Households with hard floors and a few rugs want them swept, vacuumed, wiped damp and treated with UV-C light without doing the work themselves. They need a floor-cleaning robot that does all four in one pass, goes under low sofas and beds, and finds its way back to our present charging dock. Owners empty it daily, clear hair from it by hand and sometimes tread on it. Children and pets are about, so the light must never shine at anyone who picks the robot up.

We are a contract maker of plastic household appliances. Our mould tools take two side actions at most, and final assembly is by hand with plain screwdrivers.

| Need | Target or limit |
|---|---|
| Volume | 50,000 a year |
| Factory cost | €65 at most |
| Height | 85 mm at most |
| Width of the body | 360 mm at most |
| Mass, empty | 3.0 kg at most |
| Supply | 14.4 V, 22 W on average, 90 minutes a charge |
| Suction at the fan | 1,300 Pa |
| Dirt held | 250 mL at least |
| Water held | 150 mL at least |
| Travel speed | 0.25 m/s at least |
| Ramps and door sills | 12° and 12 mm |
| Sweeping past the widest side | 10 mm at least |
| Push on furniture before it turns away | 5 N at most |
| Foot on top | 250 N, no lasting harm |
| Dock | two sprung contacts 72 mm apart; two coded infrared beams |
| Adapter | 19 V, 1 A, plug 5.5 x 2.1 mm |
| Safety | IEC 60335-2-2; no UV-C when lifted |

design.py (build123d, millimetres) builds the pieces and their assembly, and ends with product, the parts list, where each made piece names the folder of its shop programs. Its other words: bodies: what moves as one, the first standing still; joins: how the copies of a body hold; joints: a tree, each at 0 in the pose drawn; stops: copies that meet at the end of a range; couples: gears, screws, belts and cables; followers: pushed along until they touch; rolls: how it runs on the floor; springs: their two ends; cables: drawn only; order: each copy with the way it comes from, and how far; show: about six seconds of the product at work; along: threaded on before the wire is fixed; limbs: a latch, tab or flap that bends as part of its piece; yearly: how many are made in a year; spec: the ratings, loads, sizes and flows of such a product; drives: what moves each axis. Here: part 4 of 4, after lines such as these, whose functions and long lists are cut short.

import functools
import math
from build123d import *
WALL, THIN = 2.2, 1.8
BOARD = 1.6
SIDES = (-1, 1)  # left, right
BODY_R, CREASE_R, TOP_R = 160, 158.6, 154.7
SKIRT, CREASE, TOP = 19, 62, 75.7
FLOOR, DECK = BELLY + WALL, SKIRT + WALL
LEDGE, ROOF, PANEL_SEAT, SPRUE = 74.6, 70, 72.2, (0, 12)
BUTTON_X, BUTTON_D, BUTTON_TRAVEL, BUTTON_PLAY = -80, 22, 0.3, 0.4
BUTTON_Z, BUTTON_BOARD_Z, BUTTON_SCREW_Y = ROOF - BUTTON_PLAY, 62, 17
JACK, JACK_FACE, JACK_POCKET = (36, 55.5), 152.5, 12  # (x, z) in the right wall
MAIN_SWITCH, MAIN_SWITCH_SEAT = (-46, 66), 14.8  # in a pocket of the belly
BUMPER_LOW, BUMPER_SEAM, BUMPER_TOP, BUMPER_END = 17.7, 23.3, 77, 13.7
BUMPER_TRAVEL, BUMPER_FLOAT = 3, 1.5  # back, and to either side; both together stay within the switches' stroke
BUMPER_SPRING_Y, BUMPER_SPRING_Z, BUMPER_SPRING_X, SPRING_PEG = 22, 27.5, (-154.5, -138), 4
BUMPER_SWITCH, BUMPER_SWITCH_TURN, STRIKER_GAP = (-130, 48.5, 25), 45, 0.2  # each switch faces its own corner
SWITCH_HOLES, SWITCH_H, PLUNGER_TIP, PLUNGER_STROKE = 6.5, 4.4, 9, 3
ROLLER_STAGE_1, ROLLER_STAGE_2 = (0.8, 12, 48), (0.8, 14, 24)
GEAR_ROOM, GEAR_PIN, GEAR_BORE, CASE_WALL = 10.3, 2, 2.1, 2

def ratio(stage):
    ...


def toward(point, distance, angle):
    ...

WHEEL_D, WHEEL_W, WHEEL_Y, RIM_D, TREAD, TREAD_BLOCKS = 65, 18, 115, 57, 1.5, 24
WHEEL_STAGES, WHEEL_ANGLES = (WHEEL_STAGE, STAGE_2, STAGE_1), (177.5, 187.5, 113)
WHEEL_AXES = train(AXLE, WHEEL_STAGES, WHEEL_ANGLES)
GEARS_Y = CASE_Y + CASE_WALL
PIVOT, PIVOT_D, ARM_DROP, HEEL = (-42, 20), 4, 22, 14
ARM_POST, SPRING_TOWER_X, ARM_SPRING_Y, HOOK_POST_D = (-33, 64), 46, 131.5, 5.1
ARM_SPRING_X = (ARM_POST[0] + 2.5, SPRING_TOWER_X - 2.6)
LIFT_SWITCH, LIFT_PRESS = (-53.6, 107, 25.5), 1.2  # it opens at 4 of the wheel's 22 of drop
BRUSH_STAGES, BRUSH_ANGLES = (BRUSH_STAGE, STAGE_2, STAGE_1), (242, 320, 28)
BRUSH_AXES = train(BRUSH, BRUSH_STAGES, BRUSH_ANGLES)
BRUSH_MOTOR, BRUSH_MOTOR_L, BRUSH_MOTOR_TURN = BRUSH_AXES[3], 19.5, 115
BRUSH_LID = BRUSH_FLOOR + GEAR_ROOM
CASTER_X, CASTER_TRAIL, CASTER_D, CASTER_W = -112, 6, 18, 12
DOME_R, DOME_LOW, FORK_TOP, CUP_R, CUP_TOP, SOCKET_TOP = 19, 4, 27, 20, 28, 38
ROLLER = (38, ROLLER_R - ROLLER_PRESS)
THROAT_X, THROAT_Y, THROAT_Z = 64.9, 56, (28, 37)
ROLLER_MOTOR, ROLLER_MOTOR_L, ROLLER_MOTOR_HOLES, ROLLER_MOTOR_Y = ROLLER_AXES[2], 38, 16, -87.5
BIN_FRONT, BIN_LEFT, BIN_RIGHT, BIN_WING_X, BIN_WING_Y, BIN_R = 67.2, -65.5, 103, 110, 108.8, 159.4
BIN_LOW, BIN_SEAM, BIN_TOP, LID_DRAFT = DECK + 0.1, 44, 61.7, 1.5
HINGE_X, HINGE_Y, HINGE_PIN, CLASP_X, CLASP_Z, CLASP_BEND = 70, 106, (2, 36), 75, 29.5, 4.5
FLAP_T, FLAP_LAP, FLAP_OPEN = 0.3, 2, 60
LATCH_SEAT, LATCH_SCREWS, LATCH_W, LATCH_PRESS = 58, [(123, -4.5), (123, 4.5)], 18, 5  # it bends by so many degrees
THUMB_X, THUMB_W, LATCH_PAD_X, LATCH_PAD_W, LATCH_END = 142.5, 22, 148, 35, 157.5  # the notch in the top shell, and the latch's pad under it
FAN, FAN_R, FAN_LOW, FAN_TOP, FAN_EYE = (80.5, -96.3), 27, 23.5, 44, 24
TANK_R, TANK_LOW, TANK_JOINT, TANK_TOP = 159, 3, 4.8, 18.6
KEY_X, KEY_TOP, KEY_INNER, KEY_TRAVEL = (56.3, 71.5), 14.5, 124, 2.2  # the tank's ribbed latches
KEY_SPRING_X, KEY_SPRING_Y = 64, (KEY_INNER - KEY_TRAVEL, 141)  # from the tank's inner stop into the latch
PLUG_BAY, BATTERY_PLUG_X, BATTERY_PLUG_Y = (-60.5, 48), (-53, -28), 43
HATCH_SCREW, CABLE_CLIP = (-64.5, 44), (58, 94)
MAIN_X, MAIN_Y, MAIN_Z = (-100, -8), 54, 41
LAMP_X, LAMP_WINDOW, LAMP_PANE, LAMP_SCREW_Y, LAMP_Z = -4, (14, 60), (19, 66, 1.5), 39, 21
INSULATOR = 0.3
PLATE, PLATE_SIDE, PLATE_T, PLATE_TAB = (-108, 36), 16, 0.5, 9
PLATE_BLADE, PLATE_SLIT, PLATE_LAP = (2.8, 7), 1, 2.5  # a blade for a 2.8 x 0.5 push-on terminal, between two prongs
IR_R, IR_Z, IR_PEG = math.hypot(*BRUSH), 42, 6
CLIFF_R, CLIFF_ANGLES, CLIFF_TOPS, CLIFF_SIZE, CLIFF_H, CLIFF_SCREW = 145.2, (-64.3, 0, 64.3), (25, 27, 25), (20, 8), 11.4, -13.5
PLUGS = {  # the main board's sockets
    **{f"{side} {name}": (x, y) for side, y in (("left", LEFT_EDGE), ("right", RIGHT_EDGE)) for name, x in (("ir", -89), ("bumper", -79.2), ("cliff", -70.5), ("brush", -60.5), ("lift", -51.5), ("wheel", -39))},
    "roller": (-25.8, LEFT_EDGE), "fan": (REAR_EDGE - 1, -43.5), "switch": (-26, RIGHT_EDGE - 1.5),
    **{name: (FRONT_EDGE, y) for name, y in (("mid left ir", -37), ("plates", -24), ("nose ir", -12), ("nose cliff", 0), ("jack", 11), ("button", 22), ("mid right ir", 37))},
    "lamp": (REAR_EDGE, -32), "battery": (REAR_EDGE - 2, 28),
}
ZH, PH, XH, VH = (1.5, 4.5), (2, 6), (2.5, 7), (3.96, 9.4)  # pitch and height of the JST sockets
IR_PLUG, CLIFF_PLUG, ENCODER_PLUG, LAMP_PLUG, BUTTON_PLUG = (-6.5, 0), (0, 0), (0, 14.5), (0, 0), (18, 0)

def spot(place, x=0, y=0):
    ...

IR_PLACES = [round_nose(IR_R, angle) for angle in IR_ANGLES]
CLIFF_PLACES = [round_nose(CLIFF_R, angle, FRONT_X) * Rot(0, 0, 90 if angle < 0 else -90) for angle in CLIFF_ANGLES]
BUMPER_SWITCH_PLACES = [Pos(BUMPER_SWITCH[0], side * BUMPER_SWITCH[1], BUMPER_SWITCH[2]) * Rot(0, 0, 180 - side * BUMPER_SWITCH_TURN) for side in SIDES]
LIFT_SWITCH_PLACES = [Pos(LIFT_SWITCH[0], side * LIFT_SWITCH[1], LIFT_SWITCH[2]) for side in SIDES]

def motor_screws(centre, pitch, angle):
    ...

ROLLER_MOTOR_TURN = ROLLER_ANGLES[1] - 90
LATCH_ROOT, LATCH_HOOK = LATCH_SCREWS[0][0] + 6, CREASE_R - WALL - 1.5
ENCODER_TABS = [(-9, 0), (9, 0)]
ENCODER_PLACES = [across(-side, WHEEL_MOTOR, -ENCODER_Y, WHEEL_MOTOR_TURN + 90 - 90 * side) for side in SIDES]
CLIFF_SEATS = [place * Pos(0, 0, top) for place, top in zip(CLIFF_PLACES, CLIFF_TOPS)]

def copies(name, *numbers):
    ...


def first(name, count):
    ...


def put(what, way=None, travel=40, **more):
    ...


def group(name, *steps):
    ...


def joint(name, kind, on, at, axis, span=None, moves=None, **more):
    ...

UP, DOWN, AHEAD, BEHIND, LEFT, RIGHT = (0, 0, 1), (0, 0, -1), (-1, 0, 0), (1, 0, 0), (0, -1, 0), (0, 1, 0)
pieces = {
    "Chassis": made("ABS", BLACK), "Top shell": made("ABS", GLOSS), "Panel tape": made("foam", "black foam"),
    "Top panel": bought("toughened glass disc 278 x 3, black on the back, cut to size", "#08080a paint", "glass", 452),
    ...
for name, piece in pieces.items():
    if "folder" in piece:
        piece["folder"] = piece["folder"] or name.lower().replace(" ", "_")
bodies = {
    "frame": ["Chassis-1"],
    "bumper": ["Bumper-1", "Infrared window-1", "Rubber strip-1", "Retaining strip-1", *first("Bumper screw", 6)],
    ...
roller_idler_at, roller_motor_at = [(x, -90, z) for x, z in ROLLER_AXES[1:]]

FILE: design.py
joints = [
    joint("bumper", "slide", "frame", (-BODY_R, 0, BUMPER_SPRING_Z), BEHIND, (0, BUMPER_TRAVEL)),  # it also floats sideways, so that a knock at one side trips that side's switch alone
    joint("caster swivel", "hinge", "frame", (CASTER_X, 0, CUP_TOP + 5), UP),  # it also pulls out downward
    joint("caster roller", "hinge", "caster swivel", (CASTER_X + CASTER_TRAIL, 0, CASTER_D / 2), LEFT),
    joint("roller", "hinge", "frame", (ROLLER[0], 0, ROLLER[1]), LEFT),  # its housing is fixed; bristles and blades reach past the floor, and give way to it
    joint("roller idler", "hinge", "frame", roller_idler_at, LEFT), joint("roller motor", "hinge", "frame", roller_motor_at, LEFT),
    joint("fan", "hinge", "frame", (*FAN, FAN_LOW + 6), UP),
    joint("button", "slide", "frame", (BUTTON_X, 0, ROOF), DOWN, (-BUTTON_PLAY, BUTTON_TRAVEL), holds_by=["Button switch plunger-1", "Button switch-1"]),  # the plunger stays behind when the button lifts
    joint("bin", "slide", "frame", (100, 0, BIN_LOW), BEHIND, (0, 100), after={"bin latch": LATCH_PRESS}, comes_out=True),
    joint("bin lid", "hinge", "bin", (88, HINGE_Y, BIN_SEAM), AHEAD, (0, 85), after={"bin latch": LATCH_PRESS, "bin": 100, "bin clasp": CLASP_BEND}, holds_by="hand"),
    joint("tank", "slide", "frame", (80, 0, TANK_TOP), BEHIND, (0, 60), after={"left tank latch": KEY_TRAVEL, "right tank latch": KEY_TRAVEL}, comes_out=True),
]
limbs = [
    {"name": "bin latch", "of": "Bin latch-1", "box": [[LATCH_ROOT + 1, -LATCH_PAD_W / 2 - 1, 52], [165, LATCH_PAD_W / 2 + 1, CREASE + 5]], "at": [LATCH_ROOT + 1, 0, LATCH_SEAT + 0.8], "axis": RIGHT, "range": [0, LATCH_PRESS]},
    {"name": "bin clasp", "of": "Bin lid-1", "box": [[CLASP_X - 6, BIN_LEFT - 4, CLASP_Z - 5], [CLASP_X + 6, BIN_LEFT + 1, BIN_SEAM - 0.2]], "at": [CLASP_X, BIN_LEFT - 0.6, BIN_SEAM - 0.2], "axis": AHEAD, "range": [0, CLASP_BEND]},
    {"name": "inlet flap", "of": "Inlet flap-1", "box": [[BIN_FRONT, -THROAT_Y - 3, THROAT_Z[0] - 3], [BIN_FRONT + 4, THROAT_Y + 3, THROAT_Z[1]]], "at": [BIN_FRONT + THIN + FLAP_T, 0, THROAT_Z[1]], "axis": LEFT, "range": [0, FLAP_OPEN]},
]
couples = [
    {"follows": "roller idler", "drive": "roller", "ratio": -ratio(ROLLER_STAGE_2), "between": ["Roller idler gear-1", "Roller gear-1"]},
    {"follows": "roller motor", "drive": "roller idler", "ratio": -ratio(ROLLER_STAGE_1), "between": ["Roller pinion-1", "Roller idler gear-1"]},
]
drives = [
    {"joint": "roller", "by": ["Roller motor-1", "Roller motor rotor-1"], "rated": 0.04, "peak": 0.2, "speed": 6900},
    {"joint": "fan", "by": ["Suction fan-1", "Fan impeller-1"], "rated": 0.007, "peak": 0.012, "speed": 108000},
]
stops = [
    {"joint": "bumper", "at": 0, "between": ["Bumper-1", "Chassis-1"]}, {"joint": "bumper", "at": BUMPER_TRAVEL, "between": ["Bumper-1", "Chassis-1"]},
    {"joint": "button", "at": -BUTTON_PLAY, "between": ["Button-1", "Top shell-1"]}, {"joint": "button", "at": BUTTON_TRAVEL, "between": ["Button switch plunger-1", "Button switch-1"]},
    {"joint": "bin", "at": 0, "between": ["Bin-1", "Chassis-1"]}, {"joint": "tank", "at": 0, "between": ["Water tank-1", "Chassis-1"]},
]
joins = [
    ["Panel tape-1", "Top shell-1", "glue"], ["Top panel-1", "Panel tape-1", "glue"], ["Button switch-1", "Button board-1", "solder"], ["Main switch-1", "Chassis-1", "snap"],
    ["Cable clip-1", "Top shell-1", "glue"], ["Battery plug-1", "Battery hatch-1", "rests"],
    ["Infrared window-1", "Bumper-1", "glue"], ["Caster stem-1", "Caster fork-1", "press"], ["Caster axle-1", "Caster fork-1", "press"],
    ["Roller pinion-1", "Roller motor rotor-1", "press"], ["Idler pin-1", "Roller gear case-1", "press"], ["Drive bearing outer ring-1", "Roller gear case-1", "press"], ["Roller gear-1", "Drive bearing inner ring-1", "press"],
    ["Roller drive end-1", "Roller core-1", "press"], ["Roller idle end-1", "Roller core-1", "press"], ["Roller pin-1", "Roller idle end-1", "press"],
    ["Cap bearing outer ring-1", "Roller end cap-1", "press"], ["Roller guard-1", "Chassis-1", "snap"], ["Squeegee-1", "Roller guard-1", "snap"], ["Inlet flap-1", "Bin-1", "glue"],
    *[[f"Cliff sensor window-{k + 1}", f"Cliff sensor hood-{k // 2 + 1}", "glue"] for k in range(6)],
    ["Quartz window-1", "Lamp gasket-1", "glue"], ["Lamp gasket-1", "Lamp reflector-1", "glue"], ["Fan gasket-1", "Suction fan-1", "glue"],  # foam seals come with adhesive on them
    ["Throat gasket-1", "Roller housing-1", "glue"], ["Duct gasket-1", "Fan duct-1", "glue"], ["Bin hinge pin-1", "Bin-1", "press"], ["Filter tray-1", "Bin-1", "rests"],  # the tray's foam tape also grips the walls
    *[[f"{name}-1", "Filter tray-1", "glue"] for name in ("Tray seal", "Filter mesh", "Filter gasket")], ["Pleated filter-1", "Filter gasket-1", "rests"],
    ["Tank base-1", "Water tank-1", "weld"],  # ultrasonic, on the ridges that the base is moulded with
    ["Fill plug-1", "Water tank-1", "press"], *[[wick, "Tank base-1", "press"] for wick in first("Wick", 3)],
    *[[tape, other, how] for tape in first("Hook and loop tape", 3) for other, how in (("Tank base-1", "glue"), ("Mop cloth-1", "sew"))],
    *[[plate, "Chassis-1", "stake"] for plate in first("Charge plate", 2)],  # four prongs are folded over the floor
]
springs, followers, wheel_steps, brush_steps, brush_groups = [], [], [], [], []
for k, side, name in ((1, -1, "left"), (2, 1, "right")):
    one = lambda *names: [f"{piece}-{k}" for piece in names]
    several = lambda piece, count: copies(piece, *range(count * (k - 1) + 1, count * k + 1))
    case, cover, brush_case, lid, latch = [f"{name.title()} {piece}-1" for piece in ("wheel case", "wheel cover", "brush case", "brush lid", "tank latch")]
    wheel_pins, brush_pins = [[f"{gear} gear pin-{k + skip}" for gear in ("First", "Second")] for skip in (0, 2)]
    out, inward, arm = (0, side, 0), (0, -side, 0), f"{name} arm"
    bodies |= {
        arm: [case, cover, *several("Case screw", 4), *several("Wheel motor screw", 2), *wheel_pins, *one("Wheel motor", "Encoder board", "Inner axle bush", "Outer axle bush", "Spring washer", "Spring screw")],
        f"{name} wheel": one("Axle", "Axle gear", "Wheel hub", "Tyre", "Wheel washer", "Wheel screw"),
        f"{name} wheel second gear": one("Second gear"), f"{name} wheel first gear": one("First gear"), f"{name} wheel motor": one("Wheel motor rotor", "Motor pinion", "Encoder magnet"),
        f"{name} brush": [*one("Brush gear", "Brush hub", "Brush arms", "Brush screw"), *several("Bristle tuft", 3)],
        f"{name} brush second gear": [f"Second gear-{k + 2}"], f"{name} brush first gear": [f"First gear-{k + 2}"], f"{name} brush motor": [f"Brush motor rotor-{k}", f"Motor pinion-{k + 2}"],
        f"{name} lift switch": one("Lift switch plunger"), f"{name} bumper switch": one("Bumper switch plunger"), f"{name} tank latch": [latch],
    }
    joints += [
        joint(arm, "hinge", "frame", (PIVOT[0], side * WHEEL_Y, PIVOT[1]), RIGHT, (0, ARM_DROP), lifted=True),
        joint(f"{name} lift switch", "slide", "frame", (LIFT_SWITCH[0], side * LIFT_SWITCH[1], LIFT_SWITCH[2] + SWITCH_H / 2), BEHIND, (0, LIFT_PRESS)),
        joint(f"{name} bumper switch", "slide", "frame", (BUMPER_SWITCH[0], side * BUMPER_SWITCH[1], BUMPER_SWITCH[2] + SWITCH_H / 2), (*toward((0, 0), 1, -side * BUMPER_SWITCH_TURN), 0), (0, PLUNGER_STROKE)),
        joint(f"{name} tank latch", "slide", "tank", (KEY_SPRING_X, side * KEY_SPRING_Y[1], 10), inward, (0, KEY_TRAVEL)),
    ]
    followers += [
        {"joint": f"{name} lift switch", "between": [f"Lift switch plunger-{k}", case], "toward": 1},
        {"joint": f"{name} bumper switch", "between": [f"Bumper switch plunger-{k}", "Bumper-1"], "toward": -1},
    ]
    for what, on, stages, places, axis, output, skip in (
        ("wheel", arm, WHEEL_STAGES, [(x, side * (GEARS_Y + 3), z) for x, z in WHEEL_AXES], LEFT, f"Axle gear-{k}", 0),
        ("brush", "frame", BRUSH_STAGES, [(x, side * y, BRUSH_LID - 3) for x, y in BRUSH_AXES], (0, 0, side), f"Brush gear-{k}", 2),
    ):
        shafts = [f"{name} {what}{shaft}" for shaft in ("", " second gear", " first gear", " motor")]
        gears = [output, *[f"{gear}-{k + skip}" for gear in ("Second gear", "First gear", "Motor pinion")]]
        joints += [joint(shaft, "hinge", on, at, axis) for shaft, at in zip(shafts, places)]
        couples += [{"follows": shafts[i + 1], "drive": shafts[i], "ratio": -ratio(stage), "between": [gears[i + 1], gears[i]]} for i, stage in enumerate(stages)]
    drives += [
        {"joint": f"{name} wheel", "by": one("Wheel motor", "Wheel motor rotor"), "rated": 0.17, "peak": 0.5, "speed": 540},
        {"joint": f"{name} brush", "by": one("Brush motor", "Brush motor rotor"), "rated": 0.04, "peak": 0.12, "speed": 900},
    ]
    stops += [{"joint": arm, "at": 0, "between": [cover, "Top shell-1"]}, {"joint": arm, "at": ARM_DROP, "between": [case, "Chassis-1"]}]
    stops += [{"joint": f"{name} tank latch", "at": at, "between": [latch, "Water tank-1"]} for at in (0, KEY_TRAVEL)]
    springs += [
        {"copy": f"Suspension spring-{k}", "from": [arm, [ARM_SPRING_X[0], side * ARM_SPRING_Y, ARM_POST[1]]], "to": ["frame", [ARM_SPRING_X[1], side * ARM_SPRING_Y, ARM_POST[1]]]},
        {"copy": f"Bumper spring-{k}", "from": ["bumper", [BUMPER_SPRING_X[0], side * BUMPER_SPRING_Y, BUMPER_SPRING_Z]], "to": ["frame", [BUMPER_SPRING_X[1], side * BUMPER_SPRING_Y, BUMPER_SPRING_Z]]},
        {"copy": f"Tank latch spring-{k}", "from": ["tank", [KEY_SPRING_X, side * KEY_SPRING_Y[0], TANK_JOINT + 2.9]], "to": [f"{name} tank latch", [KEY_SPRING_X, side * KEY_SPRING_Y[1], TANK_JOINT + 2.9]]},
    ]
    joins += [
        [*one("Motor pinion", "Wheel motor rotor"), "press"], [*one("Encoder magnet", "Wheel motor rotor"), "press"], [*one("Encoder board", "Wheel motor"), "solder"],
        [f"Inner axle bush-{k}", case, "press"], [f"Outer axle bush-{k}", cover, "press"], *[[pin, case, "press"] for pin in wheel_pins],
        [*one("Axle gear", "Axle"), "press"], [*one("Tyre", "Wheel hub"), "overmould"], [f"Pivot pin-{k}", "Chassis-1", "press"],
        [f"Motor pinion-{k + 2}", f"Brush motor rotor-{k}", "press"], [f"Brush bush-{k}", brush_case, "press"], [f"Felt washer-{k}", brush_case, "press"], *[[pin, lid, "press"] for pin in brush_pins],
        [*one("Brush arms", "Brush hub"), "overmould"], *[[f"Brush arms-{k}", tuft, "overmould"] for tuft in several("Bristle tuft", 3)],
    ]
    wheel_steps += [  # each motor's pinion is pressed on with the shaft's tail on an anvil, here before the encoder is fitted
        group(f"{name} wheel", put(one("Wheel hub")), put(one("Tyre"), out)),
        group(f"{name} axle", put(one("Axle")), put(one("Axle gear"), out)),
        group(f"{name} cover", put(cover), put(one("Outer axle bush"), inward)),
        group(f"{name} wheel module", put(case), put(one("Inner axle bush"), out), put(wheel_pins, out), put(one("Wheel motor", "Wheel motor rotor"), inward, 60), put(several("Wheel motor screw", 2), out),
              put(one("Motor pinion"), out), put(one("Encoder board"), inward), put(one("Encoder magnet"), inward), put(one("First gear"), out), put(f"@{name} axle", out), put(one("Second gear"), out),
              put(f"@{name} cover", out), put(several("Case screw", 4), out), put(f"@{name} wheel", inward, 60), put(one("Wheel washer"), inward), put(one("Wheel screw"), inward)),
        put(f"@{name} wheel module", UP, 90), put(one("Pivot pin"), out, 60), put(one("Suspension spring"), UP), put(one("Spring washer"), out), put(one("Spring screw"), out), put(one("Tower washer"), UP), put(one("Tower screw"), UP),
        put(one("Lift switch", "Lift switch plunger"), UP, 60), put(f"Switch screw-{k + 2}", UP, 60),
    ]
    brush_steps += [
        group(f"{name} brush case", put(brush_case), put(one("Brush bush"), UP), put(one("Felt washer"), DOWN)),
        group(f"{name} brush drive", put(lid), put(brush_pins, DOWN), put(one("Brush motor", "Brush motor rotor"), UP), put(several("Brush motor screw", 2), DOWN), put(f"Motor pinion-{k + 2}", DOWN),
              put(f"First gear-{k + 2}", DOWN), put(one("Brush gear"), DOWN), put(f"Second gear-{k + 2}", DOWN), put(f"@{name} brush case", DOWN)),
        put(f"@{name} brush drive", UP, 70), put(several("Brush drive screw", 3), UP, 50),
    ]
    brush_groups += [group(f"{name} brush", put([*one("Brush hub"), *several("Bristle tuft", 3)]), put(one("Brush arms"), UP)), put(f"@{name} brush", DOWN), put(one("Brush screw"), DOWN)]

robot_steps = [
    put("Chassis-1"), put(first("Charge plate", 2), DOWN),
    group("caster", put("Caster fork-1"), put("Caster stem-1", UP), put("Caster roller-1", DOWN), put("Caster axle-1", RIGHT), put("Caster washer-1", UP), put("Caster ring-1", UP)),
    put("@caster", DOWN, 50),
    put("Quartz window-1", UP, 70), put("Lamp gasket-1", UP, 70), put("Lamp reflector-1", UP, 70), put("Lamp insulator-1", UP, 70), put("UV-C lamp board-1", UP, 70), put(first("Lamp screw", 2), UP, 70),
    put(first("Cliff sensor hood", 3), UP, 70), put(first("Cliff sensor window", 6), UP, 70), put(first("Cliff sensor board", 3), UP, 70), put(first("Cliff sensor screw", 3), UP, 70),
    *[put([f"Bumper switch-{k}", f"Bumper switch plunger-{k}"], UP, 60) for k in (1, 2)], put(first("Switch screw", 2), UP, 60), put(first("Bumper spring", 2), AHEAD),
    *wheel_steps, *brush_steps, put("Main switch-1", DOWN),
    group("roller module", put("Roller housing-1"), put("Throat gasket-1", BEHIND), put("Roller gear case-1", LEFT), put(first("Roller case screw", 2), LEFT),
          put(["Roller motor-1", "Roller motor rotor-1"], path=[[0, 18, 0], [-40, 0, 40]]), put(first("Roller motor screw", 2), LEFT), put("Roller pinion-1", LEFT),
          put(["Drive bearing outer ring-1", "Drive bearing inner ring-1"], LEFT), put("Idler pin-1", LEFT), put("Roller gear-1", LEFT), put("Roller idler gear-1", LEFT), put("Roller gear cover-1", LEFT), put(first("Roller cover screw", 3), LEFT)),
    put("@roller module", UP, 80), put(first("Housing screw", 4), UP, 60),
    put(first("Fan mount", 2), UP), put(["Suction fan-1", "Fan impeller-1"], UP, 60), put("Fan gasket-1", UP),
    group("duct", put("Fan duct-1"), put("Duct gasket-1", BEHIND)), put("@duct", UP), put(first("Fan screw", 2), UP),
    put("Main board-1", UP), put(first("Main board screw", 4), UP), put(first("Infrared board", 5), UP), put(first("Infrared hood", 5), UP), put(first("Infrared board screw", 5), UP),
    group("button board", put("Button board-1"), put(["Button switch-1", "Button switch plunger-1"], UP)),
    group("top", put("Top shell-1"), put("Panel tape-1", UP), put("Top panel-1", UP), put("Button-1", DOWN, 70), put("@button board", DOWN, 70), put(first("Button board screw", 2), DOWN, 70),
          put("Charge jack-1", RIGHT), put("Jack nut-1", LEFT, 20), put("Cable clip-1", DOWN, 70)),
    put("@top", UP, 70), put(first("Shell screw", 8), DOWN, 60),
    group("bumper", put("Bumper-1"), put("Infrared window-1", BEHIND, 200)), put("@bumper", path=[[0, 0, 2.8], [-200, 0, 0]]), put("Rubber strip-1", DOWN), put("Retaining strip-1", DOWN), put(first("Bumper screw", 6), DOWN),
    put("Battery pack-1", DOWN), put("Battery plug-1", DOWN), put("Battery hatch-1", DOWN), put(first("Hatch screw", 2), DOWN),
    group("end cap", put("Roller end cap-1"), put(["Cap bearing outer ring-1", "Cap bearing inner ring-1"], LEFT)),
    group("roller", put("Roller core-1"), put("Roller drive end-1", LEFT), put([*first("Roller blade", 2), *first("Bristle strip", 2)], RIGHT, 160), put("Roller idle end-1", RIGHT), put("Roller pin-1", RIGHT), put("@end cap", RIGHT)),
    put("@roller", path=[[0, 5.8, 0], [0, 0, -50]]),
    group("guard", put("Roller guard-1"), put("Squeegee-1", DOWN)), put("@guard", DOWN), *brush_groups,
    group("lid", put("Bin lid-1"), put("Bin latch-1", UP), put(first("Bin latch screw", 2), UP)),
    group("tray", put("Filter tray-1"), put("Tray seal-1", in_place="wound"), put("Filter mesh-1", UP), put("Filter gasket-1", UP)),
    group("bin", put("Bin-1"), put("Inlet flap-1", path=[[5, 0, 0], [0, 0, 40]]), put("@tray", UP), put("Pleated filter-1", UP), put("@lid", UP), put("Bin hinge pin-1", AHEAD, 45)), put("@bin", BEHIND, 110),
]

order = [  # last, robot and tank are pushed together, and the tank's latches spring aside
    group("robot", *robot_steps),
    put("Water tank-1"), put(["Left tank latch-1", "Right tank latch-1"], DOWN), put(first("Tank latch spring", 2), DOWN), put("Tank base-1", DOWN), put(first("Wick", 3), DOWN), put("Fill plug-1", UP),
    put(first("Hook and loop tape", 3), DOWN), put("Mop cloth-1", DOWN),
    put("@robot", AHEAD, 130, aside={"Left tank latch-1": [0, KEY_TRAVEL, 0], "Right tank latch-1": [0, -KEY_TRAVEL, 0]}),
]


def lead(d, colour, *corners, ends_on="frame"):
    """A lead along straight runs, bent at 3.2 diameters at each corner."""
    corners = [Vector(corner) for corner in corners]
    runs = [(b - a).normalized() for a, b in zip(corners, corners[1:])]
    way = [(corners[0], runs[0])]
    for corner, before, after in zip(corners[1:], runs, runs[1:]):
        reach = 3.2 * d * math.tan(math.radians(before.get_angle(after)) / 2)
        way += [(corner - before * reach, before), (corner + after * reach, after)]
    way.append((corners[-1], runs[-1]))
    return {"d": d, "finish": f"{colour} plastic", "through": [[ends_on if k >= len(way) - 2 else "frame", [round(v, 2) for v in at], [round(v, 3) for v in run]] for k, (at, run) in enumerate(way)]}


def rise(plug, level, pin=0, series=PH):
    """Up out of a socket of the main board; pin counts from the socket's middle, away from its pin 1."""
    (x, y), (pitch, high) = PLUGS[plug], series
    x, y = (x + pin * math.copysign(pitch, y), y) if abs(y) > MAIN_Y - 10 else (x, y + pin * pitch)
    return (x, y, MAIN_Z + BOARD + high), (x, y, level)


def drop(at, level, end):
    return (*at, level), (*at, end)


def loom(plug, count, level, socket, pitch=2, d=1.1, over=(), ends_on="frame", series=PH, stack=1):
    """Wires from a socket of the main board into one whose pins count along its x, pin 1 to pin 1; they run one above the other, the first lowest (stack 1) or highest (-1)."""
    pins = [k - (count - 1) / 2 for k in range(count)]
    wires = []
    for pin, colour in zip(pins, ("red", "black", "yellow", "white", "blue", "green")):
        end, z = socket.position + socket.x_axis.direction * pitch * pin, level + stack * d * pin
        last = [(*at, z) for at in over] if over else [(end.X, end.Y, z)]
        last += [end + socket.z_axis.direction * 8] * bool(over)
        wires.append(lead(d, colour, *rise(plug, z, pin, series), *last, end, ends_on=ends_on))
    return wires


# Supply rails
#   14.4 V (12 to 16.8), 1.5 A on average, 2.7 A with all at full speed and 5 A at most: battery pack, 5 A fuse, main switch; it feeds the motors and the lamp
#   3.3 V, 0.6 A: step-down converter on the main board, fed through diodes from the pack or the adapter; controller, Wi-Fi, gyroscope, encoders and sensors
#   19 V, 1 A adapter: dock plates or jack, through diodes to a CN3704 charger, which wakes a flat pack by itself, and holds 0.6 A, 16.8 V and the thermistor's limits
# Drivers and inputs, all on the main board
#   wheel motors: a DRV8870 bridge each, limited to 1.5 A; their encoders: timer inputs; six wires to each encoder board
#   roller motor: a DRV8870, limited to 2.2 A, behind a resettable fuse that opens in a jam; two wires to the tabs
#   side brush motors: a low-side MOSFET, diode and shunt each; two wires to the tabs
#   fan: its own driver, with speed command and speed signal; four wires
#   UV-C lamp: a low-side MOSFET, in series with both lift switches, so that it goes out when a wheel drops; it also opens when the nose's cliff sensor loses the floor; two wires
#   bumper and lift switches: inputs, two wires each; infrared, cliff and button boards: analog and digital inputs, five, four and four wires
# Two-wire leads are keyed by their plugs: charging PH 2, lift PH 3, side brush XH 2, roller XH 3, bumper ZH 2, lamp ZH 3, main switch VH 2
# Four-wire leads are keyed at the main board too: cliff sensors PH 4, button ZH 4, fan XH 4
# Looms between boards join like pins. Each microswitch is wired on its common, the end tab at its own +y, and on its make contact, the middle tab
# Plus on a can motor's marked tab, at its own +x, turns it anticlockwise as seen from the shaft; the left brush motor takes plus on the other tab
WIRES, ACROSS = ((-0.5, "red"), (0.5, "black")), Rot(0, 0, 90)
cables = []
for name, place in zip(("left", "mid left", "nose", "mid right", "right"), IR_PLACES):
    cables += loom(f"{name} ir", 5, 57.5, place * Pos(*IR_PLUG, IR_Z + BOARD + 6) * ACROSS)
for side, name, cliff, encoder, bumper, lift in zip(SIDES, ("left", "right"), CLIFF_SEATS[::2], ENCODER_PLACES, BUMPER_SWITCH_PLACES, LIFT_SWITCH_PLACES):
    cables += loom(f"{name} wheel", 6, 60, encoder * Pos(*ENCODER_PLUG, BOARD + 6), over=[(-33, side * 60)], ends_on=f"{name} arm", stack=side)
    cables += loom(f"{name} cliff", 4, 65.5, cliff * Pos(*CLIFF_PLUG, BOARD + 4.2), 1, 0.8)
    for (pin, colour), tab in zip(WIRES, motor_screws(BRUSH_MOTOR, 2 * ENCODER_TABS[1][0], BRUSH_MOTOR_TURN)[::side]):
        cables.append(lead(1.3, colour, *rise(f"{name} brush", 62, pin, XH), *drop((tab[0], side * tab[1]), 62, BRUSH_LID + CASE_WALL + BRUSH_MOTOR_L + 3.6)))
        cables.append(lead(1.3, colour, *rise(f"{name} lift", 57, 2 * pin), *drop(spot(lift, -6, 2.5 + 5 * pin), 57, LIFT_SWITCH[2] + 2.6)))
        (x, y), lane = spot(bumper, -6, 2.5 + 5 * pin), 2 * side * pin
        cables.append(lead(1.1, colour, *rise(f"{name} bumper", 54 + lane, pin, ZH), *drop((-103.5, side * (44.5 - lane)), 54 + lane, 36), (-116, side * (42.5 - lane), 36), *drop((x, y), 36, BUMPER_SWITCH[2] + 2.6)))
for (pin, colour), side, tab in zip(WIRES, SIDES, motor_screws(ROLLER_MOTOR, 2 * ENCODER_TABS[1][0], ROLLER_MOTOR_TURN)):
    cables += [
        lead(1.4, colour, *rise("roller", 63.5, 2 * pin, XH), *drop((tab[0], -38 - 4 * pin), 63.5, tab[1]), (tab[0], ROLLER_MOTOR_Y + ROLLER_MOTOR_L + 3.6, tab[1])),
        lead(1.1, colour, *rise("lamp", 55, 2 * pin, ZH), *drop((LAMP_X + 2 * pin, -30 + 4 * pin), 55, 35), *drop((LAMP_X + 2 * pin, 0), 35, LAMP_Z + INSULATOR + BOARD + 6)),
        lead(1.3, colour, *rise("plates", 55, pin), *drop((-104, -24 + 2 * pin), 55, 35), *drop((PLATE[0] + (PLATE_SIDE - PLATE_T) / 2, side * PLATE[1]), 35, FLOOR + PLATE_T + PLATE_BLADE[1])),
        lead(1.3, colour, *rise("jack", 55, pin), (-40, 11 + 2 * pin, 55), *[(CABLE_CLIP[0] + 2 * pin, CABLE_CLIP[1] + y, z) for y, z in ((-24, 58), (-8, ROOF - 3), (8, ROOF - 3))],
             *[(x, y, JACK[1] + 3 * pin) for x, y in ((56, 124), (51.6, 131), (51.6, 138.5), (JACK[0], 134), (JACK[0], JACK_FACE - 13))]),  # behind the wheel box and the spring's tower
        lead(1.8, "red", *rise("switch", 59, pin, VH), *drop((MAIN_SWITCH[0], MAIN_SWITCH[1] + 7 * pin), 59, MAIN_SWITCH_SEAT + 17.1)),
    ]
for pin, colour in ((-1, "red"), (0, "white"), (1, "black")):
    (front, rear), y, z, over = BATTERY_PLUG_X, BATTERY_PLUG_Y + 3 * pin, FLOOR + 2.7, 29.8 + 1.5 * pin
    cables += [
        lead(1.8, colour, *rise("battery", 59, pin, VH), *drop((-3, PLUGS["battery"][1] + VH[0] * pin + 8), 59, 37.5), *drop((rear + 6.5, y), 37.5, z), (rear, y, z)),
        lead(1.5, colour, (front, y, z), *drop((front - 5.5, y), z, over), (front - 5.5, 33.4 - 1.7 * pin, over)),
    ]
cables += loom("fan", 4, 63.5, Pos(*toward(FAN, 22, 168), FAN_TOP) * Rot(0, 0, 78), 1.4, 1.2, series=XH)
for pin, colour in zip((-1.5, -0.5, 0.5, 1.5), ("red", "black", "yellow", "white")):
    x, y = spot(CLIFF_PLACES[1], CLIFF_PLUG[0] + pin, CLIFF_PLUG[1])
    cables += [
        lead(0.8, colour, *rise("nose cliff", 53, pin), *drop((-104, 15 + pin), 53, 36), (-126, 15 + pin, 36), *drop((x, y), 36, CLIFF_TOPS[1] + BOARD + 4.2)),
        lead(1.1, colour, *rise("button", 58.5 + 1.1 * pin, pin, ZH), *[(x, y + 2 * pin, 58.5 + 1.1 * pin) for x, y in ((-32, 22), (-32, 0), (-45, 0))], (-54, 2 * pin, 50),
             *drop((BUTTON_X + BUTTON_PLUG[0], 2 * pin), 50, BUTTON_BOARD_Z - 6)),  # with a loop, so that the top shell can be lifted to unplug it
    ]

product = {
    "name": "UV-C robot vacuum cleaner with mop",
    "yearly": 50000,
    "pieces": pieces, "bodies": bodies, "joins": joins, "joints": joints, "limbs": limbs, "stops": stops, "couples": couples, "followers": followers, "springs": springs,
    "drives": drives, "cables": cables, "order": order,
    "rolls": {"along": AHEAD, "wheels": [["left wheel", "Tyre-1"], ["right wheel", "Tyre-2"], ["caster roller", "Caster roller-1"]]},
    "show": [
        {"light": True, "move": {"fan": 1440, "roller": 540, "left brush": 240, "right brush": 240}, "seconds": 1},
        {"move": {"roll": 300, "fan": 5040, "roller": 2160, "left brush": 960, "right brush": 960}, "seconds": 2, "steady": True},
        {"move": {"bumper": BUMPER_TRAVEL, "fan": 5760, "roller": 2520, "left brush": 1080, "right brush": 1080}, "seconds": 0.4, "steady": True},
        {"move": {"roll": 180, "bumper": 0, "caster swivel": 180, "fan": 7920, "roller": 3420, "left brush": 1560, "right brush": 1560}, "seconds": 1.2, "steady": True},
        {"move": {"roll": 380, "caster swivel": 360, "fan": 10440, "roller": 4680, "left brush": 2160, "right brush": 2160}, "seconds": 1.6, "steady": True},
    ],
    "spec": {
        "size": [None, None, BUMPER_TOP], "grams": 2600,
        "volts": 14.4, "watts": 22, "run_hours": 1.5,
        "flows": [{"of": "air", "bar": 0.013, "in": [THROAT_X - 4, 0, sum(THROAT_Z) / 2], "out": [FAN[0] + 4, FAN[1] - FAN_R - 3, 38], "open": {"inlet flap": FLAP_OPEN}}],
    },
}
